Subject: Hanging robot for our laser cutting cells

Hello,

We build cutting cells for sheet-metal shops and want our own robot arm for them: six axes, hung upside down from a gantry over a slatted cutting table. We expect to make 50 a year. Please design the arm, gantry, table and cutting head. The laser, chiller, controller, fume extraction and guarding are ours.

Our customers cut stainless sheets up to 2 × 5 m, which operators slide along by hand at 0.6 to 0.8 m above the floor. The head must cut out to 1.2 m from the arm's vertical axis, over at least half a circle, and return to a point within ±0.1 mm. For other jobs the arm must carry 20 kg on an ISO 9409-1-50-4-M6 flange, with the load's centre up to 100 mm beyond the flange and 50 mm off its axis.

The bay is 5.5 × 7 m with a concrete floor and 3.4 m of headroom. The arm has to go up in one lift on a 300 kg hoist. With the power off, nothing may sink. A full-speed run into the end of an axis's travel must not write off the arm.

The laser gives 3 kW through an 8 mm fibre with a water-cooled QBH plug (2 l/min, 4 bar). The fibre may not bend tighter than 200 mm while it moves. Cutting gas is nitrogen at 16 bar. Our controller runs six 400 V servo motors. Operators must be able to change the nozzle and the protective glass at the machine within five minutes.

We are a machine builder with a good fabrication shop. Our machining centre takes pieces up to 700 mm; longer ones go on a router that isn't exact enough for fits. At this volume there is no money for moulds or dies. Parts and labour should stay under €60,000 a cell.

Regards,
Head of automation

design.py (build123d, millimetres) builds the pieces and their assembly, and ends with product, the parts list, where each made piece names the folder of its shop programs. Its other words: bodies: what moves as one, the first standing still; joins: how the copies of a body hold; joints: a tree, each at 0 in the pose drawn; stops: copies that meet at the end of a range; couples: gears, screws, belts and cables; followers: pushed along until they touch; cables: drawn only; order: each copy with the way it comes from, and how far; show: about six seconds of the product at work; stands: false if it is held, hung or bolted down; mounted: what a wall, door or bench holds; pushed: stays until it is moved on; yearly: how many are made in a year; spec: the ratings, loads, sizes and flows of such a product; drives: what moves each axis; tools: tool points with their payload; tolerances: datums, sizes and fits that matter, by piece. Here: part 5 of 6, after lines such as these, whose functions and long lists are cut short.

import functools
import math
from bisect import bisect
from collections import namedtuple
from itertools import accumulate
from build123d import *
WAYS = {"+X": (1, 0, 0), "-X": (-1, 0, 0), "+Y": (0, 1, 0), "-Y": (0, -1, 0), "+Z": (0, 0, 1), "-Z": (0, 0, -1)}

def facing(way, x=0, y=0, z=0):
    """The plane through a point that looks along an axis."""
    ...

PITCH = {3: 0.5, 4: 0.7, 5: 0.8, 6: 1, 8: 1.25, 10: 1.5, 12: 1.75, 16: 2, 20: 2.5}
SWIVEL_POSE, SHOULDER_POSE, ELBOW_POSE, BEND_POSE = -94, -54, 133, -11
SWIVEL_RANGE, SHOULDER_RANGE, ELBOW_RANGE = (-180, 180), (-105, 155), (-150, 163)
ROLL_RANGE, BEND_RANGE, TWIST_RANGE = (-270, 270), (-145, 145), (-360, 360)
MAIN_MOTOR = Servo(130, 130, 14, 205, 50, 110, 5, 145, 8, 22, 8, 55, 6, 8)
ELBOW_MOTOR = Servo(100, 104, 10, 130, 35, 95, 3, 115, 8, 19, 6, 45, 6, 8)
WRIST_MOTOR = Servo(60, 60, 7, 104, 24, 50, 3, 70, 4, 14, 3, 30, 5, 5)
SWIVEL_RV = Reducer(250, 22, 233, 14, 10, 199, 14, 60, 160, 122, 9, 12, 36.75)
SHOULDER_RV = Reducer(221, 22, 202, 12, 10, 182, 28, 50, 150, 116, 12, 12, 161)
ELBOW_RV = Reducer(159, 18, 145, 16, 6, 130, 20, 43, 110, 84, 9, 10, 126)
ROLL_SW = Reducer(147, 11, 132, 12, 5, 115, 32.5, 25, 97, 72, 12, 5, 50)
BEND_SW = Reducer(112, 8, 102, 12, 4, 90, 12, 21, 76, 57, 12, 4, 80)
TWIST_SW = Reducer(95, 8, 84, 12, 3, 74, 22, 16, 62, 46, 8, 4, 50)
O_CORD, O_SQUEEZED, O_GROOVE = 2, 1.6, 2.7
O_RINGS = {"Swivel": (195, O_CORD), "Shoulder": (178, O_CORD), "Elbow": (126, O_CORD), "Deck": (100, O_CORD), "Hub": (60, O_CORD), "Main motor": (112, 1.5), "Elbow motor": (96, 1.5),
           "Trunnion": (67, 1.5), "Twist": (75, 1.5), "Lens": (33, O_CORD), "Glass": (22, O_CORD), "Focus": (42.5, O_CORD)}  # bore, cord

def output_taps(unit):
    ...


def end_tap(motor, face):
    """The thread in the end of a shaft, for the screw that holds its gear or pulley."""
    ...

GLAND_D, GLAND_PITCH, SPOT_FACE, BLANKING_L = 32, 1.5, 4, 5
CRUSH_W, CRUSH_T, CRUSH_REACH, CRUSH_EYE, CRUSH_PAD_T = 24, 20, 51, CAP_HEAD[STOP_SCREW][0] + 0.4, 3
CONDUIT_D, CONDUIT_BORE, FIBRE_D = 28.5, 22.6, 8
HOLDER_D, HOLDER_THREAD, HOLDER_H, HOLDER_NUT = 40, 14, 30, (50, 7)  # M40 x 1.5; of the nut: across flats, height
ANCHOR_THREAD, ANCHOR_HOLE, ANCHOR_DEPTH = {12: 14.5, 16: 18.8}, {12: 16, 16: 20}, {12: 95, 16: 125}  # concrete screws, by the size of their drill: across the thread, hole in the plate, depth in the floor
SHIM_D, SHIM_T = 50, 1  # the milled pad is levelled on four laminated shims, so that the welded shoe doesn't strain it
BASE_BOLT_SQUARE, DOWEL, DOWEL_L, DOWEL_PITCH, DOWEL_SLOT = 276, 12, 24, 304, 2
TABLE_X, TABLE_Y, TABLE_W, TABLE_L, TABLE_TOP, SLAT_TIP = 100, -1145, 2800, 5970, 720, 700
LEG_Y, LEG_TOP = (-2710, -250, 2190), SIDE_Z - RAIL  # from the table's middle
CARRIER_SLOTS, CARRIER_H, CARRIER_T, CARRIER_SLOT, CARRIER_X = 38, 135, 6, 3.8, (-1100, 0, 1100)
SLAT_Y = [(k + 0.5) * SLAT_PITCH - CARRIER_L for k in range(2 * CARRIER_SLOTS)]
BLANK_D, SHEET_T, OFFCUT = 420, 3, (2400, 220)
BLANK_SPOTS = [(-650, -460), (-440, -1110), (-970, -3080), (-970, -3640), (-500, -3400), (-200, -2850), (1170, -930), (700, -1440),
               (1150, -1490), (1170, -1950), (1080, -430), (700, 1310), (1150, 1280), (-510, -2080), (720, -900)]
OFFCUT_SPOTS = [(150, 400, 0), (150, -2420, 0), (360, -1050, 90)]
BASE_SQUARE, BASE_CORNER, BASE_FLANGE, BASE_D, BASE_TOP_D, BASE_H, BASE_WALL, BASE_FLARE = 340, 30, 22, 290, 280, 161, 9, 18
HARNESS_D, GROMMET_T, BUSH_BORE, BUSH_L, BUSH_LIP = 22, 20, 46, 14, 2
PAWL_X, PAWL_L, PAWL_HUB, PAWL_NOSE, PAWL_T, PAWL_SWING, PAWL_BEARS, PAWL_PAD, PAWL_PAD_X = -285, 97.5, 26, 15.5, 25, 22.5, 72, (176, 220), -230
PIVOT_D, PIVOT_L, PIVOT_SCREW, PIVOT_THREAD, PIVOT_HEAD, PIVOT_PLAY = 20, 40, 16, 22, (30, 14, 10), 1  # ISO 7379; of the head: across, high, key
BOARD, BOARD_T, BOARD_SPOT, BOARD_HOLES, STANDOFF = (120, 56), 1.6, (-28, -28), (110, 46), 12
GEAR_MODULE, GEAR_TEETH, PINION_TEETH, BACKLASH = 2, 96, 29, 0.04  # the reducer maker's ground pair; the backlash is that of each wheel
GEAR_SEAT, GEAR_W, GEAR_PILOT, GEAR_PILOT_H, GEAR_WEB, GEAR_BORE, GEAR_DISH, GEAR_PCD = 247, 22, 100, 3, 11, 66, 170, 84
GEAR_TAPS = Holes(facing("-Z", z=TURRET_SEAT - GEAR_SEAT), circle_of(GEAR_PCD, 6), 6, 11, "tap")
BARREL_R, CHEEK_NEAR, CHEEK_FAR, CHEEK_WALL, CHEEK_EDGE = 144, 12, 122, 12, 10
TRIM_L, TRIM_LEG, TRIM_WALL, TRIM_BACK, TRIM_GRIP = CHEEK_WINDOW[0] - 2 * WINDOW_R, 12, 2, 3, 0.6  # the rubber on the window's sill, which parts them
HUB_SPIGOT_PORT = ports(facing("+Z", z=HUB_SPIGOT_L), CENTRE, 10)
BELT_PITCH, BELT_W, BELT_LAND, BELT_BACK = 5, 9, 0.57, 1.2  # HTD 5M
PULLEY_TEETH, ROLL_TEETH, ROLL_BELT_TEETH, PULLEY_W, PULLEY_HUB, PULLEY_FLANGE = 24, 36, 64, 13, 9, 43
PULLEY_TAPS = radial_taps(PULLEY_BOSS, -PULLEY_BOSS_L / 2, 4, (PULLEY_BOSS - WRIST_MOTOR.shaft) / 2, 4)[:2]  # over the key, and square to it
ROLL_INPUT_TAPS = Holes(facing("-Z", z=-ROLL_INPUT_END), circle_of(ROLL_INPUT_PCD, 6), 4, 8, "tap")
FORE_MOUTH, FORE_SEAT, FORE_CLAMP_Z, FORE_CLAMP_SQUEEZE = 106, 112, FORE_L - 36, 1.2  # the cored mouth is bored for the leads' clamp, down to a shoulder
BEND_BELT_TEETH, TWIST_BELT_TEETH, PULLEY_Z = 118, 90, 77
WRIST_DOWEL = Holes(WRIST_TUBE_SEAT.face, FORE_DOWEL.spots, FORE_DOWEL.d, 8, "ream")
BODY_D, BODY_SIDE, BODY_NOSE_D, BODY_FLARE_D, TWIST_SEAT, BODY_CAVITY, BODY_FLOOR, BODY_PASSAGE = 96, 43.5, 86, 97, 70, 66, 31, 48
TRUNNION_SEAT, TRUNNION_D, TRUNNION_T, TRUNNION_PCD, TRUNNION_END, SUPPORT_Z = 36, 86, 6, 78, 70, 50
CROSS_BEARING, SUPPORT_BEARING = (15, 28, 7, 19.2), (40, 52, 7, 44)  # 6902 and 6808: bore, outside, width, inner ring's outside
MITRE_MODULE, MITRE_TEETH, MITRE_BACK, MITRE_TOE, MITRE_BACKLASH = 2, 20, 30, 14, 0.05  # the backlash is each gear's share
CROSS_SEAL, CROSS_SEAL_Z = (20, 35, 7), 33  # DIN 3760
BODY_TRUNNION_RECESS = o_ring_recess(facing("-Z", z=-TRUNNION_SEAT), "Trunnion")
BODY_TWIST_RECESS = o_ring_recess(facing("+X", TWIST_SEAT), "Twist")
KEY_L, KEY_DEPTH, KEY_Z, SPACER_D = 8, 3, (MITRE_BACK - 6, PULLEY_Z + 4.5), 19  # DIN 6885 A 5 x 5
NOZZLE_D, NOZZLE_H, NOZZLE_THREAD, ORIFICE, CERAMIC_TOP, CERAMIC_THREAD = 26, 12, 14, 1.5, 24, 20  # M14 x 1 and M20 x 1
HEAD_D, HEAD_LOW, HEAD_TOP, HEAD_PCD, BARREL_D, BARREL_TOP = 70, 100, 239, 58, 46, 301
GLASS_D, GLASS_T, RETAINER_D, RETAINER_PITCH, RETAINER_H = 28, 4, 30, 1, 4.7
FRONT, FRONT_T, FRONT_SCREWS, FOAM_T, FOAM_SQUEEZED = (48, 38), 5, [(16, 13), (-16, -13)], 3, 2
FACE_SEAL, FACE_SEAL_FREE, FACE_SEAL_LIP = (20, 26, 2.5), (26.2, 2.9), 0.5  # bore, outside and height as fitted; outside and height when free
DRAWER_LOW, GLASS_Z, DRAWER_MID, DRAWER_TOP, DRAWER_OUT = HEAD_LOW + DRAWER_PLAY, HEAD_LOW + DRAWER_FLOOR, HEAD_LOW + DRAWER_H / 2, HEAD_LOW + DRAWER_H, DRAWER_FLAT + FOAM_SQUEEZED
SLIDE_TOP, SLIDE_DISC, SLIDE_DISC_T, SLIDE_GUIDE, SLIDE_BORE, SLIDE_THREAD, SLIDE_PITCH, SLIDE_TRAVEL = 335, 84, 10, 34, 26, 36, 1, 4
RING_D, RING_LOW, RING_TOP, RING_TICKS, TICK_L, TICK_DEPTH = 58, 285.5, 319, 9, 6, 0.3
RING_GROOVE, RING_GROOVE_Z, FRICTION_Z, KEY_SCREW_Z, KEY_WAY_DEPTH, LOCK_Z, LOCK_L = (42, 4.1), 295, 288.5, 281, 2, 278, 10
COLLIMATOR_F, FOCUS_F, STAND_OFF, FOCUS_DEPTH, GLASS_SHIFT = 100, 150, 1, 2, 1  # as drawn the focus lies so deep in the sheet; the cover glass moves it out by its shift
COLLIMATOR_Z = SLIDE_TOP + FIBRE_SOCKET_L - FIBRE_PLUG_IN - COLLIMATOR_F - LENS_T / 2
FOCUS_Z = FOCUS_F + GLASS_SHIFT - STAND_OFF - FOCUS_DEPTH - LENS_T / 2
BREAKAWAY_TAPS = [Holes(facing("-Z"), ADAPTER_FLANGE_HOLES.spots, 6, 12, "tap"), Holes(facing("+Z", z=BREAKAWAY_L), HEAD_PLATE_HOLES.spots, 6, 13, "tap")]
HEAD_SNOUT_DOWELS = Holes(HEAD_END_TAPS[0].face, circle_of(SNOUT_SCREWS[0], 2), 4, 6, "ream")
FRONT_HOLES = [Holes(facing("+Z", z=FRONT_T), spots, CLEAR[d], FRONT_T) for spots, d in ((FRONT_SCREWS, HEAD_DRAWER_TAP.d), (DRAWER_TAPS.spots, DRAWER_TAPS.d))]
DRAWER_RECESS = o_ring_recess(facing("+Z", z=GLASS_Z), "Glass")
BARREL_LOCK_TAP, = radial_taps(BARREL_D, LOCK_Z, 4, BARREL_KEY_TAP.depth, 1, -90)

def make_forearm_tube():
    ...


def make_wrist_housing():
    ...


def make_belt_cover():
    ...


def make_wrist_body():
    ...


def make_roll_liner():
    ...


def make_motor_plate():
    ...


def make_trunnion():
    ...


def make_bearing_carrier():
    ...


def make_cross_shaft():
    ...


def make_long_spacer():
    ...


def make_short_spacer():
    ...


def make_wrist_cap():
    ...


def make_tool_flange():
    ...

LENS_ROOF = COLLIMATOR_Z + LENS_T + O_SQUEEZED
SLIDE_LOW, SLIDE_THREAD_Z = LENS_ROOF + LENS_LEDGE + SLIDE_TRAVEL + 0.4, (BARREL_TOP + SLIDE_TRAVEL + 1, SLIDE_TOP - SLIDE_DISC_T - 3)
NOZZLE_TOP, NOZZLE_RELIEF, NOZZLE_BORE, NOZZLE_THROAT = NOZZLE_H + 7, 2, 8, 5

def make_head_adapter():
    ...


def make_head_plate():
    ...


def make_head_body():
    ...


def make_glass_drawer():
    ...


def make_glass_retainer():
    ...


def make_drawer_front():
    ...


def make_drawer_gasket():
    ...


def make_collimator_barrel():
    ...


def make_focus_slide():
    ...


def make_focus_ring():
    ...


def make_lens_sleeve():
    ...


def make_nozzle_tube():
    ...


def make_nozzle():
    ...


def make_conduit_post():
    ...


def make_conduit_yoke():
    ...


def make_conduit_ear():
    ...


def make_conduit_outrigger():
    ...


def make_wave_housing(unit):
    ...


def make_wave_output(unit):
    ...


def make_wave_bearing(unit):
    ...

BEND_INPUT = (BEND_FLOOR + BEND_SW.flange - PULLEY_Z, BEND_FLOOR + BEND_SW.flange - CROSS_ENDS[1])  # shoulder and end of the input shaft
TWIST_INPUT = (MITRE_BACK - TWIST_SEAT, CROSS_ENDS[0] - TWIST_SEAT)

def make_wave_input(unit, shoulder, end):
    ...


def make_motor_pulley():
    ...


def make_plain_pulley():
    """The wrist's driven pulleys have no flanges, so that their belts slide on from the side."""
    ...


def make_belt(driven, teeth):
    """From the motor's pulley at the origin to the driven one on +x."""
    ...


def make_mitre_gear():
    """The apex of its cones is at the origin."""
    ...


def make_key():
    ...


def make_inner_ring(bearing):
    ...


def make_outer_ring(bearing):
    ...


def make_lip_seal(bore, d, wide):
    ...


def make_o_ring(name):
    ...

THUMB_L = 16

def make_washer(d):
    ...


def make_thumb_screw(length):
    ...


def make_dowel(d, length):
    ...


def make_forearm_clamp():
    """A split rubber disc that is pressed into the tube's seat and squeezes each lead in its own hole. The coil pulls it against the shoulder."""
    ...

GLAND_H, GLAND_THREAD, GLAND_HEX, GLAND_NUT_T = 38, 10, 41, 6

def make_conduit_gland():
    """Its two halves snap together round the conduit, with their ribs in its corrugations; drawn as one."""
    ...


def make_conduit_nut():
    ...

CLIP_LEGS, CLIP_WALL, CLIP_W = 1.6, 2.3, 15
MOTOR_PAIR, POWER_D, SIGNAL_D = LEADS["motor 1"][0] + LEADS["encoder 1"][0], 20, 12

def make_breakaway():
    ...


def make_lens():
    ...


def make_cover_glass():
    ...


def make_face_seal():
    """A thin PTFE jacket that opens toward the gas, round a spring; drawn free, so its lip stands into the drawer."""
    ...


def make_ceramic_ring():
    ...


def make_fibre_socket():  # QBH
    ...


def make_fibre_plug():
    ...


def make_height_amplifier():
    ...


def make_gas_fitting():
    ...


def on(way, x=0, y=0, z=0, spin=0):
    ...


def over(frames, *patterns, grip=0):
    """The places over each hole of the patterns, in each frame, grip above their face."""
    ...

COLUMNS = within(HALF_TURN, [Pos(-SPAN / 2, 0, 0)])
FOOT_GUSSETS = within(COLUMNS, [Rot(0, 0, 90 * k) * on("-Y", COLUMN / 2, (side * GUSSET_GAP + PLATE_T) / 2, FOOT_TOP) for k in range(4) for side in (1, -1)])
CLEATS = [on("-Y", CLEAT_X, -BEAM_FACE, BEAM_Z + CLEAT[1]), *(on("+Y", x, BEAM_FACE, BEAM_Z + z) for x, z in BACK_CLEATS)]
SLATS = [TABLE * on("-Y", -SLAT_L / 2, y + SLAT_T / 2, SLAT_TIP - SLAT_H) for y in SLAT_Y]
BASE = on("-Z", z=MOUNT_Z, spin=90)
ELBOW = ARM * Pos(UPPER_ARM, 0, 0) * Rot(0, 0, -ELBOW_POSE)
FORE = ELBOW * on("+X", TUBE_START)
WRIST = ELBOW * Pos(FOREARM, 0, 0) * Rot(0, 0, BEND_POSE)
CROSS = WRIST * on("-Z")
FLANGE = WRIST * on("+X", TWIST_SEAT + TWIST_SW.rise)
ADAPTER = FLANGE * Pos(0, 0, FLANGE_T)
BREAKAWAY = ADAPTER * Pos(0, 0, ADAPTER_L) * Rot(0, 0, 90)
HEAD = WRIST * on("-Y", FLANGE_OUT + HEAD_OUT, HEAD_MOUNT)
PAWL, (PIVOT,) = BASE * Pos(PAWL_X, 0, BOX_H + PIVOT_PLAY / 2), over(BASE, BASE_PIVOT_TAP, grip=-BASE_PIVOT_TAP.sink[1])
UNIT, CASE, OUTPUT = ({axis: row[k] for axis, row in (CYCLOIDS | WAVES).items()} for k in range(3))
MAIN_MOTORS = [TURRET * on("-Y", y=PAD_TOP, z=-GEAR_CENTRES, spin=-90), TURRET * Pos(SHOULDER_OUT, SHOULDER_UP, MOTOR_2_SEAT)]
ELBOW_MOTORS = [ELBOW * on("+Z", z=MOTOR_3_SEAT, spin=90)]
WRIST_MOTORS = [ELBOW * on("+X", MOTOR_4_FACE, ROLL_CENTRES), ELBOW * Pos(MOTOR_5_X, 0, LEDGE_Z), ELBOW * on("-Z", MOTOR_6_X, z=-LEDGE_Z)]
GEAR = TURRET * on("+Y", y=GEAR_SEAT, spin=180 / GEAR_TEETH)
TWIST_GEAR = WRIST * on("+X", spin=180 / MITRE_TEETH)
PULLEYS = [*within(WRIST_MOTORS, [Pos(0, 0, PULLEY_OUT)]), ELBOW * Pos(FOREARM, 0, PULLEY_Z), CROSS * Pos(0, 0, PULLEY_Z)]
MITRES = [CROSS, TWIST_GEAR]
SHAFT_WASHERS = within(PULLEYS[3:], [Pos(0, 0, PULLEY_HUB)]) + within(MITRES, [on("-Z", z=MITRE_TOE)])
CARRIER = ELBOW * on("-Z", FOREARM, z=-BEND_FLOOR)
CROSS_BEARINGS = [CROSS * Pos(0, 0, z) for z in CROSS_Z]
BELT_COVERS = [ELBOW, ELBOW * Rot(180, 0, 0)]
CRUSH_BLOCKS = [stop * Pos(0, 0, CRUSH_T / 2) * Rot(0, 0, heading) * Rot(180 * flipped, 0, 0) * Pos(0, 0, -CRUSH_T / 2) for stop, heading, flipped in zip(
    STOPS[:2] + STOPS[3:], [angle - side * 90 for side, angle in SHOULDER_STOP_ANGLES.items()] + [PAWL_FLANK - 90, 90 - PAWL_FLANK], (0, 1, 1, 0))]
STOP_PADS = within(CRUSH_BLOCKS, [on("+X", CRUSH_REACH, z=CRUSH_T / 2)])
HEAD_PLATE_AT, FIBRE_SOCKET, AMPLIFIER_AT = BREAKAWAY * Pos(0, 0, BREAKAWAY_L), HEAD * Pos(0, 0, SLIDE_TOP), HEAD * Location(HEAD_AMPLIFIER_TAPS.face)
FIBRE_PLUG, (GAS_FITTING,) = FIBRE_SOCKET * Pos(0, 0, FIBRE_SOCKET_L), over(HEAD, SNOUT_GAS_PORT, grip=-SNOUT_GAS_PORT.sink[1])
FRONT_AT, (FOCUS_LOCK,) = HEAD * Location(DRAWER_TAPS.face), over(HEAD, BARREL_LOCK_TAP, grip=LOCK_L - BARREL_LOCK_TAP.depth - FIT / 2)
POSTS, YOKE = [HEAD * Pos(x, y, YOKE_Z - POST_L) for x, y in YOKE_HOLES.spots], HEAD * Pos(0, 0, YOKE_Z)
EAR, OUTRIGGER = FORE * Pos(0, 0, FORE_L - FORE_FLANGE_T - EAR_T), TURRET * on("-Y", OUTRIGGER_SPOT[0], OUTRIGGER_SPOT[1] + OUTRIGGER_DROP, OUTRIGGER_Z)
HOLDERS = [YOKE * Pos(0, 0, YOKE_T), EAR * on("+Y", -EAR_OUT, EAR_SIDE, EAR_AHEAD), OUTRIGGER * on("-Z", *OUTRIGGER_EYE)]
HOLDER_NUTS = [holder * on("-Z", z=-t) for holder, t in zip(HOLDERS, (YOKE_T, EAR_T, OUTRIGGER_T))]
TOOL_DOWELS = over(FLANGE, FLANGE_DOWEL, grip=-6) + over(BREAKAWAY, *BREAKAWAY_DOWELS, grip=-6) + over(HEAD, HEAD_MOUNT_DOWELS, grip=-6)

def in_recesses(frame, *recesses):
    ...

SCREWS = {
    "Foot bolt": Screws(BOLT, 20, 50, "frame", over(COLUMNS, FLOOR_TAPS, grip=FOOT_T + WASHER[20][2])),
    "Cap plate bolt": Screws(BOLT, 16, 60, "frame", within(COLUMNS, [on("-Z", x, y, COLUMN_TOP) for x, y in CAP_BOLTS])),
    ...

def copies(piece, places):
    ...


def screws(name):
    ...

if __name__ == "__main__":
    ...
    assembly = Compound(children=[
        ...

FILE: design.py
        OUTPUT["Bend"] * make_wave_output(BEND_SW),  # Bend flexspline-1
        OUTPUT["Bend"] * make_wave_bearing(BEND_SW),  # Bend crossed roller bearing-1
        CASE["Bend"] * make_wave_input(BEND_SW, *BEND_INPUT),  # Bend wave generator-1
        CASE["Twist"] * make_wave_housing(TWIST_SW),  # Twist reducer housing-1
        OUTPUT["Twist"] * make_wave_output(TWIST_SW),  # Twist flexspline-1
        OUTPUT["Twist"] * make_wave_bearing(TWIST_SW),  # Twist crossed roller bearing-1
        TWIST_GEAR * Pos(0, 0, TWIST_SEAT) * make_wave_input(TWIST_SW, *TWIST_INPUT),  # Twist wave generator-1
        *copies(make_motor_pulley(), PULLEYS[:3]),  # Timing pulley
        *copies(make_plain_pulley(), PULLEYS[3:]),  # Plain pulley
        *copies(make_washer(5), SHAFT_WASHERS),  # Shaft washer
        PULLEYS[0] * Rot(0, 0, 180) * make_belt(ROLL_TEETH, ROLL_BELT_TEETH),  # Roll belt-1
        PULLEYS[1] * make_belt(PULLEY_TEETH, BEND_BELT_TEETH),  # Bend belt-1
        PULLEYS[2] * make_belt(PULLEY_TEETH, TWIST_BELT_TEETH),  # Twist belt-1
        FORE * make_roll_liner(),  # Roll liner-1
        FORE * Pos(0, 0, FORE_CLAMP_Z) * make_forearm_clamp(),  # Forearm clamp-1
        FORE * make_forearm_tube(),  # Forearm tube-1
        ELBOW * make_wrist_housing(),  # Wrist housing-1
        over(ELBOW, WRIST_DOWEL, grip=-WRIST_DOWEL.depth)[0] * make_dowel(6, 16),  # Forearm dowel-1
        *copies(make_belt_cover(), BELT_COVERS),  # Belt cover
        *copies(make_motor_plate(), WRIST_MOTORS[1:]),  # Motor plate
        CARRIER * make_bearing_carrier(),  # Bearing carrier-1
        CROSS * Pos(0, 0, SUPPORT_Z) * make_outer_ring(SUPPORT_BEARING),  # Support bearing outer ring-1
        CROSS * Pos(0, 0, SUPPORT_Z) * make_inner_ring(SUPPORT_BEARING),  # Support bearing inner ring-1
        WRIST * make_wrist_body(),  # Wrist body-1
        CROSS * make_trunnion(),  # Trunnion-1
        *copies(make_o_ring("Trunnion"), in_recesses(WRIST, BODY_TRUNNION_RECESS)),  # Trunnion O-ring
        *copies(make_o_ring("Twist"), in_recesses(WRIST, BODY_TWIST_RECESS)),  # Twist O-ring
        CROSS * Pos(0, 0, CROSS_SEAL_Z) * make_lip_seal(*CROSS_SEAL),  # Cross shaft seal-1
        *copies(make_outer_ring(CROSS_BEARING), CROSS_BEARINGS),  # Cross bearing outer ring
        *copies(make_inner_ring(CROSS_BEARING), CROSS_BEARINGS),  # Cross bearing inner ring
        CROSS * make_cross_shaft(),  # Cross shaft-1
        CROSS_BEARINGS[0] * Pos(0, 0, CROSS_BEARING[2]) * make_long_spacer(),  # Long spacer-1
        CROSS * Pos(0, 0, TRUNNION_END) * make_short_spacer(),  # Short spacer-1
        *copies(make_key(), [CROSS * Pos(0, 0, z) for z in KEY_Z]),  # Parallel key
        *copies(make_mitre_gear(), MITRES),  # Mitre gear
        WRIST * on("+X", TWIST_SEAT) * make_wrist_cap(),  # Wrist cap-1
        FLANGE * make_tool_flange(),  # Tool flange-1
        *copies(make_dowel(6, 12), TOOL_DOWELS),  # Tool dowel
        ADAPTER * make_head_adapter(),  # Head adapter-1
        BREAKAWAY * make_breakaway(),  # Breakaway-1
        HEAD_PLATE_AT * make_head_plate(),  # Head plate-1
        HEAD * make_head_body(),  # Head body-1
        HEAD * make_collimator_barrel(),  # Collimator barrel-1
        HEAD * make_lens_sleeve(),  # Lens sleeve-1
        HEAD * Pos(0, 0, COLLIMATOR_Z) * make_lens(),  # Collimating lens-1
        HEAD * Pos(0, 0, FOCUS_Z) * make_lens(),  # Focus lens-1
        HEAD * Pos(0, 0, LENS_ROOF - O_SQUEEZED / 2) * make_o_ring("Lens"),  # Lens O-ring-1
        HEAD * make_focus_slide(),  # Focus slide-1
        HEAD * make_focus_ring(),  # Focus ring-1
        HEAD * Pos(0, 0, FRICTION_Z) * make_o_ring("Focus"),  # Focus O-ring-1
        HEAD * make_glass_drawer(),  # Glass drawer-1
        HEAD * Pos(0, 0, GLASS_Z) * make_cover_glass(),  # Cover glass-1
        *copies(make_o_ring("Glass"), in_recesses(HEAD, DRAWER_RECESS)),  # Glass O-ring
        HEAD * Pos(0, 0, GLASS_Z + GLASS_T) * make_glass_retainer(),  # Glass retainer-1
        FRONT_AT * make_drawer_front(),  # Drawer front-1
        FRONT_AT * Pos(0, 0, -FOAM_T) * make_drawer_gasket(),  # Drawer gasket-1
        HEAD * Pos(0, 0, DRAWER_LOW - FACE_SEAL[2]) * make_face_seal(),  # Drawer seal-1
        *copies(make_thumb_screw(THUMB_L), over(FRONT_AT, FRONT_HOLES[0])),  # Drawer screw
        FOCUS_LOCK * make_thumb_screw(LOCK_L),  # Focus lock screw-1
        *copies(make_dowel(4, 12), over(HEAD, HEAD_SNOUT_DOWELS, grip=-6)),  # Nozzle tube dowel
        HEAD * make_nozzle_tube(),  # Nozzle tube-1

        HEAD * make_ceramic_ring(),  # Ceramic ring-1
        HEAD * make_nozzle(),  # Nozzle-1
        FIBRE_SOCKET * make_fibre_socket(),  # Fibre socket-1
        FIBRE_PLUG * make_fibre_plug(),  # Fibre plug-1
        AMPLIFIER_AT * make_height_amplifier(),  # Height sensor-1
        GAS_FITTING * make_gas_fitting(),  # Gas fitting-1
        *copies(make_conduit_post(), POSTS),  # Conduit post
        YOKE * make_conduit_yoke(),  # Conduit yoke-1
        EAR * make_conduit_ear(),  # Conduit ear-1
        OUTRIGGER * make_conduit_outrigger(),  # Conduit outrigger-1
        *copies(make_conduit_gland(), HOLDERS),  # Conduit gland
        *copies(make_conduit_nut(), HOLDER_NUTS),  # Conduit nut
        *screws("Foot bolt"),  # Foot bolt
        *screws("Cap plate bolt"),  # Cap plate bolt
        *screws("Pad bolt"),  # Pad bolt
        *screws("Base screw"),  # Base screw
        *screws("Balancer screw"),  # Balancer screw
        *screws("Bumper screw"),  # Bumper screw
        *screws("Connector plate screw"),  # Connector plate screw
        *screws("Connector screw"),  # Connector screw
        *screws("Receptacle screw"),  # Receptacle screw
        *screws("Lead clamp screw"),  # Lead clamp screw
        *screws("Clip screw"),  # Clip screw
        *screws("Board screw"),  # Board screw
        *screws("Earth screw"),  # Earth screw
        *screws("Swivel carrier screw"),  # Swivel carrier screw
        *screws("Swivel case screw"),  # Swivel case screw
        *screws("Swivel gear screw"),  # Swivel gear screw
        *screws("Pinion screw"),  # Pinion screw
        *screws("Main motor screw"),  # Main motor screw
        *screws("Shoulder case screw"),  # Shoulder case screw
        *screws("Input gear screw"),  # Input gear screw
        *screws("Stop screw"),  # Stop screw
        *screws("Crush block screw"),  # Crush block screw
        *screws("Shoulder carrier screw"),  # Shoulder carrier screw
        *screws("Elbow carrier screw"),  # Elbow carrier screw
        *screws("Hub cover screw"),  # Hub cover screw
        *screws("Fibre clamp screw"),  # Fibre clamp screw
        *screws("Elbow case screw"),  # Elbow case screw
        *screws("Elbow motor screw"),  # Elbow motor screw
        *screws("Roll case screw"),  # Roll case screw
        *screws("Roll pulley screw"),  # Roll pulley screw
        *screws("Wrist motor screw"),  # Wrist motor screw
        *screws("Shaft end screw"),  # Shaft end screw
        *screws("Pulley set screw"),  # Pulley set screw
        *screws("Bracket screw"),  # Bracket screw
        *screws("Elbow cover screw"),  # Elbow cover screw
        *screws("Roll output screw"),  # Roll output screw
        *screws("Forearm screw"),  # Forearm screw
        *screws("Motor plate screw"),  # Motor plate screw
        *screws("Fork screw"),  # Fork screw
        *screws("Belt cover screw"),  # Belt cover screw
        *screws("Bend output screw"),  # Bend output screw
        *screws("Trunnion screw"),  # Trunnion screw
        *screws("Wrist cap screw"),  # Wrist cap screw
        *screws("Tool flange screw"),  # Tool flange screw
        *screws("Adapter screw"),  # Adapter screw
        *screws("Breakaway screw"),  # Breakaway screw
        *screws("Head plate screw"),  # Head plate screw
        *screws("Nozzle tube screw"),  # Nozzle tube screw
        *screws("Barrel screw"),  # Barrel screw
        *screws("Fibre socket screw"),  # Fibre socket screw
        *screws("Centring screw"),  # Centring screw
        *screws("Focus ring screw"),  # Focus ring screw
        *screws("Key screw"),  # Key screw
        *screws("Amplifier screw"),  # Amplifier screw
        *screws("Drawer front screw"),  # Drawer front screw
        *screws("Post stud"),  # Post stud
        *screws("Yoke screw"),  # Yoke screw
        *screws("Ear screw"),  # Ear screw
        *screws("Outrigger screw"),  # Outrigger screw
    ])


# ---- The product


def some(name, last, first=1):
    return [f"{name}-{k}" for k in range(first, last + 1)]


def each(*names):
    """The copies of sets of screws, and the one copy of other pieces."""
    return [copy for name in names for copy in (some(name, len(SCREWS[name].places)) if name in SCREWS else [name if name[-1].isdigit() else f"{name}-1"])]


def point(frame, *xyz):
    return [round(v, 3) for v in (frame * Pos(*xyz)).position]


def way(frame, *xyz):
    return [round(v, 6) for v in ((frame * Pos(*(xyz or (0, 0, 1)))).position - frame.position).normalized()]


def shift(frame, *xyz):
    return [round(v, 3) for v in (frame * Pos(*xyz)).position - frame.position]


def threads(*patterns):
    return [{"male": False, "d": holes.d, "pitch": holes.pitch or PITCH[holes.d], "from": point(at), "to": point(at, 0, 0, -holes.depth)} for holes in patterns for at in over(Location(), holes)]


def thread(male, d, pitch, z0, z1):
    return {"male": male, "d": d, "pitch": pitch, "from": [0, 0, z0], "to": [0, 0, z1]}


def made(material, finish, *names):
    return {name: {"folder": name.lower().replace(" ", "_"), "material": material, "finish": finish} for name in names}


def bought(name, material, finish, grams, **more):
    return {"bought": name, "material": material, "finish": finish, "grams": round(grams, 1), **more}


def servo_pieces(size, motor, name, grams):
    return {f"{size} motor housing": bought(name, "aluminium", "black paint", 0.22 * grams),
            f"{size} motor stator": bought(name, "electrical steel", "copper", 0.38 * grams),
            f"{size} motor rotor": bought(name, "alloy steel", "bright steel", 0.22 * grams, threads=threads(end_tap(motor, facing("+Z", z=motor.tip)))),
            f"{size} motor brake": bought(name, "steel", "zinc steel", 0.12 * grams),
            f"{size} motor encoder": bought(name, "aluminium", "black paint", 0.04 * grams),
            f"{size} motor bearing": bought(name, "bearing steel", "bright steel", 0.01 * grams)}


def o_ring_piece(name):
    return {f"{name} O-ring": {"bought": "ORING {}x{}".format(*O_RINGS[name])}}


def cycloid_pieces(axis, name, grams, taps=()):
    return {f"{axis} reducer case": bought(name, "alloy steel", WHITE, grams[0]),
            f"{axis} reducer carrier": bought(name, "alloy steel", "grey steel", grams[1], threads=threads(output_taps(UNIT[axis]))),
            f"{axis} main bearing": bought(name, "bearing steel", "bright steel", grams[2]),
            f"{axis} cycloid disc": bought(name, "bearing steel", "bright steel", grams[3]),
            f"{axis} reducer input": bought(name, "alloy steel", "bright steel", grams[4], threads=threads(*taps)), **o_ring_piece(axis)}


def wave_pieces(axis, name, grams, taps):
    return {f"{axis} reducer housing": bought(name, "alloy steel", "grey steel", grams[0]),
            f"{axis} flexspline": bought(name, "alloy steel", "bright steel", grams[1], threads=threads(output_taps(UNIT[axis]))),
            f"{axis} crossed roller bearing": bought(name, "bearing steel", "bright steel", grams[2]),
            f"{axis} wave generator": bought(name, "alloy steel", "bright steel", grams[3], threads=threads(taps))}


def belt_piece(teeth):
    return bought(f"timing belt round-tooth 5 mm, HTD 5M, {BELT_W} wide, endless, {teeth * BELT_PITCH} long, {teeth} teeth", "rubber", "black rubber", 0.19 * teeth, flexible=True)


YELLOW, GREY, WHITE = "#f0c800 paint", "#55585c paint", "#e9e8e0 paint"
STEEL, ALLOY, QBH = "mild steel S235", "aluminium 6061-T6", "fibre connector QBH, bayonet, 3 kW, water cooled 2 l/min"
SUPPORT, CROSS_RACE = "thin section bearing 40 x 52 x 7, radial, 3.4 kN, sealed 2RS", "ball bearing 6902-2RS, 15 x 28 x 7, sealed, clearance C3"
GROUND = "teeth ground to ISO 1328 class 6"
GUIDE, HOLDER = "conduit guide for NW 23, with a hinged cap, M8", f"split conduit gland M{HOLDER_D} x {GLAND_PITCH} for corrugated conduit NW 23, with its split lock nut, nylon"
DRY = ("Foot bolt", "Cap plate bolt", "Centring screw")  # held by their preload; every other screw is locked, and so sealed, in its thread
STRONG = ("Swivel carrier screw", "Swivel case screw", "Shoulder carrier screw", "Shoulder case screw", "Elbow carrier screw", "Elbow case screw", "Stop screw")
PIECES = {
    **made(STEEL, YELLOW, "Foot plate", "Column half", "Foot gusset", "Knee side", "Knee strip", "Cap plate", "Beam flange", "Beam web", "Beam floor", "End diaphragm", "Pad shoe", "Robot pad", "Hanger bracket", "Lead cleat"),
    **made(STEEL, GREY, "Floor plate", "Side beam", "End beam", "Table rail", "Cross member", "Table leg", "Table foot", "Table gusset", "End plate", "Slat carrier"),
    **made(STEEL, "steel", "Diaphragm"),  # bare: the end diaphragms seal the beam's box airtight
    **made(STEEL, "blackened steel", "Slat"),  # bare, in its mill scale
    **made(STEEL, "zinc steel", "Connector plate", "Roll motor bracket", "Motor plate", "Pinion washer"),
    **made("structural steel S355", "zinc steel", "Stop pawl"),
    **made("aluminium 1050-H14", "aluminium", "Crush block", "Elbow crush block"),
    **made("aluminium 5052-H32", WHITE, "Warning sign", "Small sign"),
    **made("ductile iron", WHITE, "Base", "Turret"),
    **made("aluminium A356", WHITE, "Upper arm", "Elbow housing", "Forearm tube", "Wrist housing", "Wrist body"),  # T6
    **made("PA12", WHITE, "Shoulder cover", "Elbow hub cover", "Elbow cover", "Belt cover"),  # all the arm's covers are bedded on liquid gasket
    **made("PA12", "white plastic", "Lead clamp"),
    **made("steel C45", "bright steel", "Cable tube", "Trunnion", "Bearing carrier", "Cross shaft", "Long spacer", "Short spacer"),
    **made("steel C45", "blackened steel", "Tool flange"),
    **made(ALLOY, "aluminium", "Roll pulley", "Wrist cap", "Head adapter", "Head plate", "Head body", "Collimator barrel", "Lens sleeve", "Nozzle tube", "Glass drawer", "Conduit post"),
    **made("aluminium 5052-H32", "aluminium", "Drawer front", "Conduit yoke"),
    **made(STEEL, WHITE, "Conduit ear", "Conduit outrigger"),
    **made("foam", "black rubber", "Drawer gasket"),  # closed-cell EPDM
    **made("acetal (POM)", "white plastic", "Roll liner"),
    "Nozzle": {"folder": "nozzle", "material": "copper", "finish": "copper", "threads": [thread(True, NOZZLE_THREAD, 1, NOZZLE_H + NOZZLE_RELIEF, NOZZLE_TOP)]},
    "Focus slide": {"folder": "focus_slide", "material": ALLOY, "finish": "aluminium", "threads": [thread(True, SLIDE_THREAD, SLIDE_PITCH, *SLIDE_THREAD_Z)]},
    "Focus ring": {"folder": "focus_ring", "material": "brass C360", "finish": "nickel", "threads": [thread(False, SLIDE_THREAD, SLIDE_PITCH, BARREL_TOP, RING_TOP)]},
    "Glass retainer": {"folder": "glass_retainer", "material": "brass C360", "finish": "brass", "threads": [thread(True, RETAINER_D, RETAINER_PITCH, 0, RETAINER_H)]},
    "Hub spigot": {"folder": "hub_spigot", "material": "steel C45", "finish": "bright steel", "threads": threads(HUB_SPIGOT_PORT)},
    **made("rubber NBR", "black rubber", "Connector gasket"),
    **made("FR4", "green plastic", "Battery board"),
    **servo_pieces("Main", MAIN_MOTOR, "AC servo motor 130 flange, 400 V 3 kW, 9.55 N m, 3000 rpm rated, 6000 rpm top, with 24 V brake 12 N m and 17-bit absolute encoder", 12500),
    **servo_pieces("Elbow", ELBOW_MOTOR, "AC servo motor 104 flange, 400 V 1.5 kW, 4.77 N m, 3000 rpm rated, 6000 rpm top, with 24 V brake 6 N m and 17-bit absolute encoder", 5600),
    **servo_pieces("Wrist", WRIST_MOTOR, "AC servo motor 60 flange, keyed shaft 14 x 30, 400 V 400 W, 1.27 N m, 3000 rpm rated, 6000 rpm top, with 24 V brake 1.5 N m and 17-bit absolute encoder", 1700),
    **cycloid_pieces("Swivel", "cycloidal reducer, hollow unit 100, 36.75 to 1, 980 N m, with main bearings", (8300, 3700, 750, 1250, 2400), [GEAR_TAPS]),
    "Swivel gear": bought(f"centre gear of the hollow unit 100, module {GEAR_MODULE}, {GEAR_TEETH} teeth, case-hardened, {GROUND}, pilot {GEAR_PILOT}", "case-hardening steel 16MnCr5", "bright steel", 3070),
    "Swivel pinion": bought(f"input pinion of the hollow unit 100, module {GEAR_MODULE}, {PINION_TEETH} teeth, case-hardened, {GROUND}, bore {MAIN_MOTOR.shaft}, keyway", "case-hardening steel 16MnCr5", "bright steel", 590),
    **cycloid_pieces("Shoulder", "cycloidal reducer, unit 125, 161 to 1, 1225 N m, with main bearings and a 40 H7 pilot bore", (6000, 4400, 500, 1200, 650)),
    **cycloid_pieces("Elbow", "cycloidal reducer, unit 42, 126 to 1, 412 N m, with main bearings and a 40 H7 pilot bore", (2400, 2150, 180, 550, 320)),
    **wave_pieces("Roll", "strain wave reducer, light hollow unit 32, 50 to 1, 76 N m, 36 mm cable bore", (2460, 560, 200, 500), ROLL_INPUT_TAPS),
    **wave_pieces("Bend", "strain wave reducer, flat unit 25 with input shaft, 80 to 1, 63 N m", (850, 320, 100, 270), end_tap(WRIST_MOTOR, facing("-Z", z=BEND_INPUT[1]))),
    **wave_pieces("Twist", "strain wave reducer, unit 20 with input shaft, 50 to 1, 33 N m", (650, 220, 55, 250), end_tap(WRIST_MOTOR, facing("-Z", z=TWIST_INPUT[1]))),
    "Roll belt": belt_piece(ROLL_BELT_TEETH), "Bend belt": belt_piece(BEND_BELT_TEETH), "Twist belt": belt_piece(TWIST_BELT_TEETH),
    "Timing pulley": bought("timing pulley HTD 5M, 24 teeth, 9 mm belt, bore 14, keyway, boss with two M4 threads", "aluminium 6061", "aluminium", 44, threads=threads(*PULLEY_TAPS)),
    "Plain pulley": bought("timing pulley HTD 5M, 24 teeth, 9 mm belt, no flanges, bore 14, keyway", "aluminium 6061", "aluminium", 26),
    "Mitre gear": bought(f"mitre gear, module 2, 20 teeth, hardened, bore 14, keyway, {2 * MITRE_BACKLASH:g} mm of backlash a pair", "alloy steel", "blackened steel", 76),
    "Parallel key": bought("parallel key DIN6885 A 5 x 5 x 8", "steel C45", "bright steel", 1.4),
    "Support bearing outer ring": bought(SUPPORT, "bearing steel", "bright steel", 21), "Support bearing inner ring": bought(SUPPORT, "bearing steel", "bright steel", 12),
    "Cross bearing outer ring": bought(CROSS_RACE, "bearing steel", "bright steel", 11), "Cross bearing inner ring": bought(CROSS_RACE, "bearing steel", "bright steel", 6),
    "Lip seal": bought("rotary shaft seal 60 x 80 x 8, type A, nbr", "rubber", "black rubber", 38.7),
    "Cross shaft seal": bought("rotary shaft seal 20 x 35 x 7, type A, fkm", "rubber FKM", "black rubber", 9),
    "Relief vent": bought("grease relief vent M10 x 1, opens at 0.1 bar, for 6 mm tube", "brass", "nickel", 20, threads=[thread(True, 10, 1, 0, -8)]),
    "Hose elbow": bought("push-in swivel elbow M10 x 1, 6 mm tube, 10 bar", "brass", "nickel", 16, threads=[thread(True, 10, 1, 0, -7)]),
    "Pawl screw": bought(f"shoulder screw {PIVOT_D} x {PIVOT_L}, M{PIVOT_SCREW}, ISO 7379, 12.9", "alloy steel", "blackened steel", 205, threads=[thread(True, PIVOT_SCREW, PITCH[PIVOT_SCREW], 0, -PIVOT_THREAD)]),
    "Grease plug": bought("screw plug DIN906 M10x1, taper thread, steel, hexagon socket 5", "steel", "zinc steel", 4, threads=[thread(True, 10, 1, 0, -8)]),
    "Stop pad": bought(f"self-adhesive bumper {CRUSH_T} x {CRUSH_T} x {CRUSH_PAD_T}, polyurethane", "polyurethane rubber", "black rubber", 1.4),
    "Cable gland": bought("cable gland M32 x 1.5, wide range, cable 18 to 25 mm, nylon, IP68", "nylon", "black plastic", 36, threads=[thread(True, GLAND_D, GLAND_PITCH, 0, -GLAND_THREAD)]),
    "Gland nut": bought("lock nut M32 x 1.5 for a cable gland, nylon", "nylon", "black plastic", 5, threads=[thread(False, GLAND_D, GLAND_PITCH, 0, GLAND_NUT_T)]),
    "Edge bush": bought("open grommet for a 50 bore, 46 inside, nbr", "rubber", "black rubber", 5),
    "Edge trim": bought(f"clip-on edge trim, U channel for a {CHEEK_WALL} mm wall, {TRIM_L} long, nbr", "rubber", "black rubber", 7),
    "Deck plug": bought("rubber blanking plug 9", "rubber", "black rubber", 0.4), "Tooling plug": bought("rubber blanking plug 6.6", "rubber", "black rubber", 0.2),
    **o_ring_piece("Deck"), **o_ring_piece("Hub"), **o_ring_piece("Main motor"), **o_ring_piece("Elbow motor"), **o_ring_piece("Trunnion"), **o_ring_piece("Twist"),
    **o_ring_piece("Lens"), **o_ring_piece("Glass"), **o_ring_piece("Focus"),
    **{name: bought(f"cushioned cable clip {d} x {CLIP_W}, steel with EPDM lining, for M6", "steel", "zinc steel", 0.8 * d) for name, d in (("Beam clip", CONDUIT_D), ("Power clip", POWER_D), ("Signal clip", SIGNAL_D), ("Motor lead clip", MOTOR_PAIR))},
    "Forearm clamp": bought(f"split cable clamp grommet for a {FORE_SEAT} bore, {GROMMET_T} thick, five ways, nbr", "rubber", "black rubber", 240),
    "Fibre clamp": bought(GUIDE, "nylon", "white plastic", 22), "Fibre clamp cap": bought(GUIDE, "nylon", "white plastic", 9),
    "Conduit gland": bought(HOLDER, "nylon", "white plastic", 42, threads=[thread(True, HOLDER_D, GLAND_PITCH, 0, -HOLDER_THREAD)]),
    "Conduit nut": bought(HOLDER, "nylon", "white plastic", 7, threads=[thread(False, HOLDER_D, GLAND_PITCH, 0, HOLDER_NUT[1])]),
    "Power connector": bought("heavy-duty bulkhead connector, size 24 B, keyed, modular: 6 poles 690 V 40 A, 32 poles 500 V 16 A, and earth", "aluminium", "grey paint", 380),
    "Signal connector": bought("circular box receptacle MIL-DTL-5015, shell 28, keyed, 37 poles, screened", "aluminium", "grey paint", 70),
    "Earth lug": bought("serrated ring terminal M5, 2.5 to 6 mm2", "copper", "tin", 2),  # its teeth bite through to the metal
    "Standoff": {"bought": f"STANDOFF M3x{STANDOFF}"},
    "Spring balancer": bought("spring balancer 0.4 to 1 kg, 1.6 m rope with a stop", "steel", "#d8b830 paint", 650),
    "End bumper": bought("rubber bumper block 90 x 140 x 70, for M10", "rubber", "#d8382c plastic", 950),
    "Hole plug": bought("rubber hole plug 50", "rubber", "#d8382c plastic", 30),
    "Cut blank": bought("stainless disc 420 x 3", "stainless steel 304", "stainless steel", 3280, prop=True),
    "Offcut": bought("stainless strip 2400 x 220 x 3", "stainless steel 304", "stainless steel", 12500, prop=True),
    "Breakaway": bought("magnetic breakaway holder 98 x 46, with crash switch 24 V", "aluminium", "aluminium", 900, threads=threads(*BREAKAWAY_TAPS)),
    "Collimating lens": bought(f"collimating lens 37, f {COLLIMATOR_F}, fused silica, mounted", "glass", "clear", 16),
    "Focus lens": bought(f"focus lens 37, f {FOCUS_F}, fused silica, mounted", "glass", "clear", 16),
    "Cover glass": bought(f"protective window {GLASS_D} x {GLASS_T}, fused silica, 25 bar", "glass", "clear", 5.4),
    "Drawer screw": bought(f"knurled thumb screw M4 x {THUMB_L}, with collar, head 16 x 9.5", "stainless steel", "stainless steel", 9, threads=[thread(True, 4, PITCH[4], 0, -THUMB_L)]),
    "Focus lock screw": bought(f"knurled thumb screw M4 x {LOCK_L}, with collar and brass tip, head 16 x 9.5", "stainless steel", "stainless steel", 8.5, threads=[thread(True, 4, PITCH[4], 0, -LOCK_L)]),
    "Drawer seal": bought("spring-energised face seal 20 x 26 x 2.9, PTFE, for 25 bar inside, fitted 2.5 high", "PTFE", "white plastic", 1, flexible=True),
    "Ceramic ring": bought("ceramic nozzle holder M20 x 1 to M14 x 1, with contact pin", "ceramic", "white plastic", 20,
                           threads=[thread(True, CERAMIC_THREAD, 1, CERAMIC_TOP, CERAMIC_TOP + 7), thread(False, NOZZLE_THREAD, 1, NOZZLE_H, NOZZLE_TOP + 1)]),
    "Fibre socket": bought(QBH, "stainless steel", "stainless steel", 330), "Fibre plug": bought(QBH, "stainless steel", "stainless steel", 220),
    "Height sensor": bought("capacitive height sensor amplifier, 24 V 2 W", "aluminium", "aluminium", 110),
    "Gas fitting": bought("compression fitting M5, 6 mm tube, 25 bar", "brass", "nickel", 8, threads=[thread(True, 5, 0.8, 0, -5)]),
    "Base dowel": {"bought": f"ISO2338 {DOWEL}x{DOWEL_L}"}, "Tool dowel": {"bought": "ISO2338 6x12"}, "Forearm dowel": {"bought": "ISO2338 6x16"}, "Nozzle tube dowel": {"bought": "ISO2338 4x12"},
    **{name: {"bought": f"concrete screw, drill size {d}, {ANCHOR_THREAD[d]} across the thread, flanged hexagon head, set {ANCHOR_DEPTH[d]} deep in the floor", "material": "steel", "finish": "zinc steel"} for name, d in (("Floor anchor", 16), ("Table anchor", 12))},
    "Pad shim": bought(f"laminated shim {SHIM_D} x 17 x {SHIM_T}, peels by 0.05", "stainless steel", "stainless steel", 14), "Pad washer": {"bought": "ISO7089 M16"},
    "Foot washer": {"bought": "ISO7089 M20"}, "Cap plate washer": {"bought": "ISO7089 M16"}, "Cap plate nut": {"bought": "ISO4032 M16"},
    "Shoulder washer": {"bought": "ISO7089 M12"}, "Elbow washer": {"bought": "ISO7089 M10"},
    "Shaft washer": bought("extra large washer ISO7094 M5, 18 x 2, zinc steel", "steel", "zinc steel", 3.6),
    **{name: {"bought": f"{s.standard} M{s.d}x{s.length}" + " class 12.9" * (name in STRONG) + " with thread lock" * (name not in DRY)} for name, s in SCREWS.items()},
}


def servo_case(size, k):
    return [f"{size} motor {part}-{k}" for part in ("housing", "stator", "brake", "encoder")] + some(f"{size} motor bearing", 2 * k, 2 * k - 1)


def servo(size, k):
    return servo_case(size, k) + [f"{size} motor rotor-{k}"]


def cycloid_output(axis):
    return each(f"{axis} reducer carrier") + some(f"{axis} main bearing", 2) + some(f"{axis} cycloid disc", 2)


def cycloid(axis):
    return each(f"{axis} reducer case", f"{axis} reducer input") + cycloid_output(axis)


def wave_output(axis):
    return each(f"{axis} flexspline", f"{axis} crossed roller bearing")


def wave(axis):
    return each(f"{axis} reducer housing", f"{axis} wave generator") + wave_output(axis)


BODIES = {
    "frame": each("Base") + cycloid_output("Swivel"),
    "pawl": each("Stop pawl"),
    "turret": each("Turret", "Swivel reducer case", "Swivel O-ring", "Lip seal", "Shoulder reducer case", "Shoulder O-ring", "Cable gland-1", "Earth lug-2") + servo_case("Main", 1) + servo_case("Main", 2) + some("Grease plug", 3) + some("Crush block", 2) + some("Stop pad", 2) + some("Main motor O-ring", 2) + some("Motor lead clip", 2)
    + each("Conduit outrigger", "Conduit gland-3", "Conduit nut-3", "Edge trim"),
    "swivel gear": each("Swivel reducer input", "Swivel gear"),
    "swivel rotor": each("Main motor rotor-1", "Swivel pinion", "Pinion washer"),
    "shoulder rotor": each("Main motor rotor-2", "Shoulder reducer input"),
    "upper arm": each("Upper arm", "Shoulder cover", "Elbow hub cover", "Earth lug-6") + some("Fibre clamp", 2) + some("Fibre clamp cap", 2) + some("Cable gland", 3, 2) + some("Gland nut", 2) + cycloid_output("Shoulder") + cycloid_output("Elbow")
    + some("Hub O-ring", 2) + some("Hub spigot", 2) + some("Grease plug", 5, 4) + some("Tooling plug", 6) + some("Tooling plug", 19, 14) + some("Shoulder washer", SHOULDER_RV.out_n) + some("Elbow washer", ELBOW_RV.out_n),
    "elbow": each("Elbow housing", "Elbow cover", "Elbow reducer case", "Elbow O-ring", "Roll reducer housing", "Roll motor bracket", "Roll belt", "Elbow crush block", "Cable gland-4", "Earth lug-3", "Elbow motor O-ring", "Grease plug-6")
    + servo_case("Elbow", 1) + servo_case("Wrist", 1) + some("Tooling plug", 9, 7),
    "elbow rotor": each("Elbow motor rotor", "Elbow reducer input"),
    "roll input": each("Roll wave generator", "Roll pulley"),
    "roll rotor": each("Wrist motor rotor-1", "Timing pulley-1"),
    "forearm": each("Forearm tube", "Roll liner", "Forearm clamp", "Earth lug-4", "Wrist housing", "Forearm dowel", "Bend reducer housing", "Bearing carrier", "Support bearing outer ring", "Bend belt", "Twist belt", "Conduit ear", "Conduit gland-2", "Conduit nut-2")
    + wave_output("Roll") + servo_case("Wrist", 2) + servo_case("Wrist", 3) + some("Motor plate", 2) + some("Belt cover", 2) + some("Tooling plug", 13, 10),
    "bend input": each("Bend wave generator", "Plain pulley-1", "Shaft washer-1"),
    "bend rotor": each("Wrist motor rotor-2", "Timing pulley-2"),
    "twist rotor": each("Wrist motor rotor-3", "Timing pulley-3"),
    "wrist": each("Wrist body", "Trunnion", "Support bearing inner ring", "Twist reducer housing", "Wrist cap", "Trunnion O-ring", "Twist O-ring", "Cross shaft seal") + wave_output("Bend")
    + some("Cross bearing outer ring", 2) + some("Grease plug", 8, 7),
    "cross shaft": each("Cross shaft", "Long spacer", "Short spacer", "Mitre gear-1", "Plain pulley-2", "Shaft washer-2", "Shaft washer-3") + some("Cross bearing inner ring", 2) + some("Parallel key", 2),
    "twist input": each("Twist wave generator", "Mitre gear-2", "Shaft washer-4"),
    "flange": wave_output("Twist") + some("Tool dowel", len(TOOL_DOWELS)) + some("Nozzle tube dowel", 2) + some("Hose elbow", 3, 2) + some("Drawer screw", 2) + some("Conduit post", 2)
    + each("Tool flange", "Head adapter", "Breakaway", "Head plate", "Head body", "Collimator barrel", "Lens sleeve", "Collimating lens", "Focus lens", "Lens O-ring", "Focus O-ring",
           "Glass drawer", "Cover glass", "Glass O-ring", "Glass retainer", "Drawer front", "Drawer gasket", "Drawer seal", "Nozzle tube", "Ceramic ring", "Nozzle", "Height sensor", "Gas fitting",
           "Conduit yoke", "Conduit gland", "Conduit nut"),
    "focus lock": each("Focus lock screw"),
    "focus ring": each("Focus ring"),
    "focus": each("Focus slide", "Fibre socket", "Fibre plug"),
}
for set_name, fitted in SCREWS.items():
    for number, screw_name in enumerate(each(set_name)):
        BODIES[fitted.body if isinstance(fitted.body, str) else fitted.body[number]].append(screw_name)


def joined(how, piece, others):
    return [[piece, other, how] for other in others]


def column_welds(c):
    halves = some("Column half", 2 * c, 2 * c - 1)
    knee = some("Knee side", 2 * c, 2 * c - 1), some("Knee strip", 2 * c, 2 * c - 1)
    return [[*halves, "weld"], *joined("weld", f"Foot plate-{c}", halves + some("Foot gusset", 8 * c, 8 * c - 7)), *joined("weld", f"Cap plate-{c}", halves + knee[0]),
            *([gusset_name, halves[k in (0, 2, 3, 5)], "weld"] for k, gusset_name in enumerate(some("Foot gusset", 8 * c, 8 * c - 7))),
            *([side, other, "weld"] for side, strip, half in zip(*knee, halves[::-1]) for other in (strip, half)), [*knee[1], "weld"]]


def leg_welds(k):
    side, row = divmod(k - 1, len(LEG_Y))
    gussets = some("Table gusset", 3 * k, 3 * k - 2)
    return joined("weld", f"Table leg-{k}", [f"Table foot-{k}", f"Table rail-{side + 1}", *gussets]) + joined("weld", f"Table rail-{side + 1}", [*gussets[:2], f"Cross member-{row + 1}"]) + [[gussets[2], f"Cross member-{row + 1}", "weld"]]


def slats_under(y, reach):
    under = [f"Slat-{k}" for k, at in enumerate(SLAT_Y, 1) if abs(TABLE_Y + at - y) < reach]
    return under[0], under[-1]


# MAG fillet and butt welds; the signs are on foam tape
JOINS = [
    *column_welds(1), *column_welds(2),
    *(join for flange in some("Beam flange", 2) for join in joined("weld", flange, ["Beam web-1", "Beam floor-1", "Cap plate-3", "Cap plate-4", "Pad shoe-1", *some("Diaphragm", 4), *some("End diaphragm", 2)])),
    *joined("weld", "Beam flange-1", each("Hanger bracket", "Lead cleat")), *joined("weld", "Beam flange-2", some("Lead cleat", len(CLEATS), 2)),
    ["Warning sign-1", "Column half-1", "glue"], ["Small sign-1", "Column half-4", "glue"],
    *(join for k in range(1, 7) for join in leg_welds(k)),
    *(join for k in (1, 2) for join in joined("weld", f"Side beam-{k}", [f"Table rail-{k}", "End beam-1", "End beam-2", f"End plate-{k}", f"End plate-{k + 2}"])),
    *(join for k in (1, 2, 3) for join in joined("weld", f"Slat carrier-{k}", ["Cross member-1", "Cross member-2", f"Slat carrier-{k + 3}"]) + [[f"Slat carrier-{k + 3}", "Cross member-3", "weld"]]),
    *([f"Slat-{k + 1}", f"Slat carrier-{3 * (k // CARRIER_SLOTS) + n}", "rests"] for k in range(len(SLATS)) for n in (1, 3)),
    *(join for k, (x, y) in enumerate(BLANK_SPOTS, 1) for join in joined("rests", f"Cut blank-{k}", slats_under(y, 0.4 * BLANK_D))),
    *(join for k, (x, y, spin) in enumerate(OFFCUT_SPOTS, 1) for join in joined("rests", f"Offcut-{k}", slats_under(y, 0.48 * OFFCUT[not spin]))),
    *([f"Hole plug-{k}", f"Side beam-{k}", "press"] for k in (1, 2)),
    *joined("press", "Robot pad-1", some("Base dowel", 2)), ["Forearm clamp-1", "Forearm tube-1", "press"], *joined("press", "Cable tube-1", each("Base") + some("Edge bush", 2)), *joined("press", "Connector plate-1", some("Standoff", 4)),
    *joined("press", "Base-1", some("Deck plug", 10)), *joined("press", "Upper arm-1", some("Hub spigot", 2) + some("Tooling plug", 6) + some("Tooling plug", 19, 14)), *joined("press", "Elbow housing-1", some("Tooling plug", 9, 7)),
    *joined("press", "Wrist housing-1", some("Tooling plug", 13, 10) + each("Forearm dowel")), ["Edge trim-1", "Turret-1", "clamp"],
    *([f"Stop pad-{k}", f"Crush block-{k}", "glue"] for k in range(1, len(CRUSH_BLOCKS) + 1)),
    ["Drawer gasket-1", "Drawer front-1", "glue"], ["Drawer seal-1", "Nozzle tube-1", "press"], ["Lip seal-1", "Turret-1", "press"], ["Cross shaft seal-1", "Trunnion-1", "press"], ["Tool dowel-1", "Tool flange-1", "press"],
    *joined("press", "Breakaway-1", some("Tool dowel", 4, 2)), *joined("press", "Head body-1", some("Tool dowel", 6, 5) + some("Nozzle tube dowel", 2)),
    ["Support bearing outer ring-1", "Bearing carrier-1", "press"], ["Support bearing inner ring-1", "Trunnion-1", "press"],  # a light fit: it floats between their two shoulders
    *joined("press", "Trunnion-1", some("Cross bearing outer ring", 2)), *joined("press", "Cross shaft-1", some("Cross bearing inner ring", 2)),
]


def hinge(name, parent, child, frame, limits=None, pose=0):
    return {"name": name, "type": "hinge", "on": parent, "moves": child, "at": point(frame), "axis": way(frame), **({"range": [limit - pose for limit in limits]} if limits else {})}


def spindle(name, parent, frame):
    return hinge(name, parent, name, frame)


UNLOCKED = {"focus lock": 180}

# The ranges are the arm's own. The controller ends them sooner where a link would meet the beam, the slats or the forearm, and where the fibre's conduit runs out.
# Axes 1 to 3 have stops past their ends, which take a jog unharmed. A run at full speed crushes the stop's block.
JOINTS = [
    hinge("swivel", "frame", "turret", BASE * Pos(0, 0, BASE_H), SWIVEL_RANGE, SWIVEL_POSE),
    hinge("shoulder", "turret", "upper arm", CASE["Shoulder"] * on("-Z"), SHOULDER_RANGE, SHOULDER_POSE),
    hinge("elbow", "upper arm", "elbow", CASE["Elbow"] * on("-Z"), ELBOW_RANGE, ELBOW_POSE),
    hinge("roll", "elbow", "forearm", CASE["Roll"], ROLL_RANGE),
    hinge("bend", "forearm", "wrist", WRIST, BEND_RANGE, BEND_POSE),
    hinge("twist", "wrist", "flange", CASE["Twist"], TWIST_RANGE),
    spindle("swivel gear", "turret", GEAR), spindle("swivel rotor", "turret", MAIN_MOTORS[0] * on("-Z")),
    spindle("shoulder rotor", "turret", MAIN_MOTORS[1] * on("-Z")), spindle("elbow rotor", "elbow", ELBOW_MOTORS[0] * on("-Z")),
    spindle("roll input", "elbow", CASE["Roll"]), spindle("roll rotor", "elbow", WRIST_MOTORS[0]),
    spindle("bend input", "forearm", PULLEYS[3]), spindle("bend rotor", "forearm", WRIST_MOTORS[1]),
    spindle("twist input", "wrist", CASE["Twist"]), spindle("cross shaft", "wrist", CROSS_BEARINGS[0]), spindle("twist rotor", "forearm", WRIST_MOTORS[2]),
    hinge("pawl", "frame", "pawl", PAWL, (-PAWL_SWING, PAWL_SWING)),
    {**hinge("focus ring", "flange", "focus ring", HEAD * Pos(0, 0, RING_GROOVE_Z), [end * 360 * SLIDE_TRAVEL / SLIDE_PITCH for end in (-1, 1)]), "holds_by": each("Focus O-ring", "Focus ring"), "after": UNLOCKED},
    {**hinge("focus", "flange", "focus", HEAD * Pos(0, 0, KEY_SCREW_Z), (-SLIDE_TRAVEL, SLIDE_TRAVEL)), "type": "slide", "holds_by": each("Focus lock screw", "Focus slide"), "after": UNLOCKED},
    {**hinge("focus lock", "flange", "focus lock", FOCUS_LOCK, (0, 3600)), "type": "screw", "pitch": PITCH[BARREL_LOCK_TAP.d], "comes_out": True},
]


def couple(follows, drive, between, **how):
    return {"follows": follows, "drive": drive, "between": each(*between), **how}


COUPLES = [
    couple("swivel gear", "swivel", ["Swivel reducer input", "Swivel reducer carrier"], ratio=SWIVEL_RV.ratio, unit=True),
    couple("swivel rotor", "swivel gear", ["Swivel pinion", "Swivel gear"], ratio=-GEAR_TEETH / PINION_TEETH),
    couple("shoulder rotor", "shoulder", ["Shoulder reducer input", "Shoulder reducer carrier"], ratio=SHOULDER_RV.ratio, unit=True),
    couple("elbow rotor", "elbow", ["Elbow reducer input", "Elbow reducer carrier"], ratio=-ELBOW_RV.ratio, unit=True),
    couple("roll input", "roll", ["Roll wave generator", "Roll flexspline"], ratio=-ROLL_SW.ratio, unit=True),
    couple("roll rotor", "roll input", ["Timing pulley-1", "Roll pulley"], belt="Roll belt-1"),
    couple("bend input", "bend", ["Bend wave generator", "Bend flexspline"], ratio=-BEND_SW.ratio, unit=True),
    couple("bend rotor", "bend input", ["Timing pulley-2", "Plain pulley-1"], belt="Bend belt-1"),
    couple("twist input", "twist", ["Twist wave generator", "Twist flexspline"], ratio=-TWIST_SW.ratio, unit=True),
    couple("cross shaft", "twist input", ["Mitre gear-1", "Mitre gear-2"], ratio=-1),
    couple("twist rotor", "cross shaft", ["Timing pulley-3", "Plain pulley-2"], belt="Twist belt-1"),
    couple("focus", "focus ring", ["Focus slide", "Focus ring"], ratio=-SLIDE_PITCH / 360),
]
END_STOPS = [*({"joint": "pawl", "at": end * PAWL_SWING, "between": ["Stop pawl-1", f"Stop pad-{k}"]} for end, k in ((1, 3), (-1, 4))),
             *({"joint": "focus", "at": end * SLIDE_TRAVEL, "between": each("Focus slide", "Key screw")} for end in (-1, 1))]


def drive(joint, size, k, rated, peak, speed, **more):
    return {"joint": joint, "by": [f"{size} motor stator-{k}", f"{size} motor rotor-{k}"], "rated": rated, "peak": peak, "speed": speed, "brake": True, **more}


# Axes 1 to 6 are geared 122, 161, 126, 75, 80 and 50 to 1, so that at full speed the motors turn at 3850 to 5500 of their 6000 rpm. Above 3000 rpm their torque falls, and the controller slows a loaded move to suit.
# Each torque is the reducer's rating, or the motor's (three times that at its peak) after the gearing's losses, whichever is less.
DRIVES = [drive("swivel", "Main", 1, 930, 2450, 190), drive("shoulder", "Main", 2, 1200, 3000, 205), drive("elbow", "Elbow", 1, 410, 1020, 210),
          drive("roll", "Wrist", 1, 65, 190, 400), drive("bend", "Wrist", 2, 63, 137, 360), drive("twist", "Wrist", 3, 33, 73, 610, **{"with": "bend"})]


def put(names, frame=None, travel=100, toward="+Z", **how):
    """One step: the copies come from that side of the frame."""
    return {"put": each(*([names] if isinstance(names, str) else names)), **({"from": way(frame, *WAYS[toward]), "travel": travel} if frame is not None else {}), **how}


def fasten(name, first=1, last=None, travel=None):
    fitted = SCREWS[name]
    return put(some(name, last or len(fitted.places), first), fitted.places[first - 1], travel or fitted.length + 10)


def one_by_one(name, first=1, last=None):
    return [fasten(name, k, k) for k in range(first, (last or len(SCREWS[name].places)) + 1)]


def group(name, *steps):
    return {"group": name, "steps": list(steps)}


def fit(name, frame, travel, toward="+Z"):
    return {"put": [f"@{name}"], "from": way(frame, *WAYS[toward]), "travel": travel}


def shaft_end(k):
    return put(f"Shaft washer-{k}", SHAFT_WASHERS[k - 1], 15), fasten("Shaft end screw", k, k)


def conduit_gland(k):
    return put(f"Conduit gland-{k}", HOLDERS[k - 1], 20), put(f"Conduit nut-{k}", HOLDER_NUTS[k - 1], 15)


def crush_block(k, frame):
    return group(f"stop {k}", put(f"Crush block-{k}"), put(f"Stop pad-{k}", STOP_PADS[k - 1], 10)), fit(f"stop {k}", frame, 40), fasten("Crush block screw", k, k)


WORLD = Location()


def column_steps(c):
    frame = COLUMNS[c - 1]
    return (group(f"column {c}", put(f"Foot plate-{c}"), put(f"Column half-{2 * c - 1}", WORLD), put(f"Column half-{2 * c}", frame, 100, "+Y"),
                  *(put(some("Foot gusset", k + 1, k), FOOT_GUSSETS[k - 1], 120, "+X") for k in range(8 * c - 7, 8 * c, 2)), put(f"Cap plate-{c}", WORLD),
                  put(some("Knee side", 2 * c, 2 * c - 1), frame, 500, "+X"), *(put(f"Knee strip-{k}", frame, 500, "+X") for k in (2 * c - 1, 2 * c))),
            fit(f"column {c}", WORLD, 100), *(put(washer, WORLD, 30) for washer in some("Foot washer", 8 * c, 8 * c - 7)), *one_by_one("Foot bolt", 8 * c - 7, 8 * c))


def wrist_drive(k, axis, mount):
    """A wrist motor on its plate, with its pulley."""
    return group(f"{axis} drive", put(servo("Wrist", k)), put(mount, WRIST_MOTORS[k - 1], 40), fasten("Wrist motor screw", 4 * k - 3, 4 * k), put(f"Timing pulley-{k}", WRIST_MOTORS[k - 1], 30),
                 *one_by_one("Pulley set screw", 2 * k - 1, 2 * k))
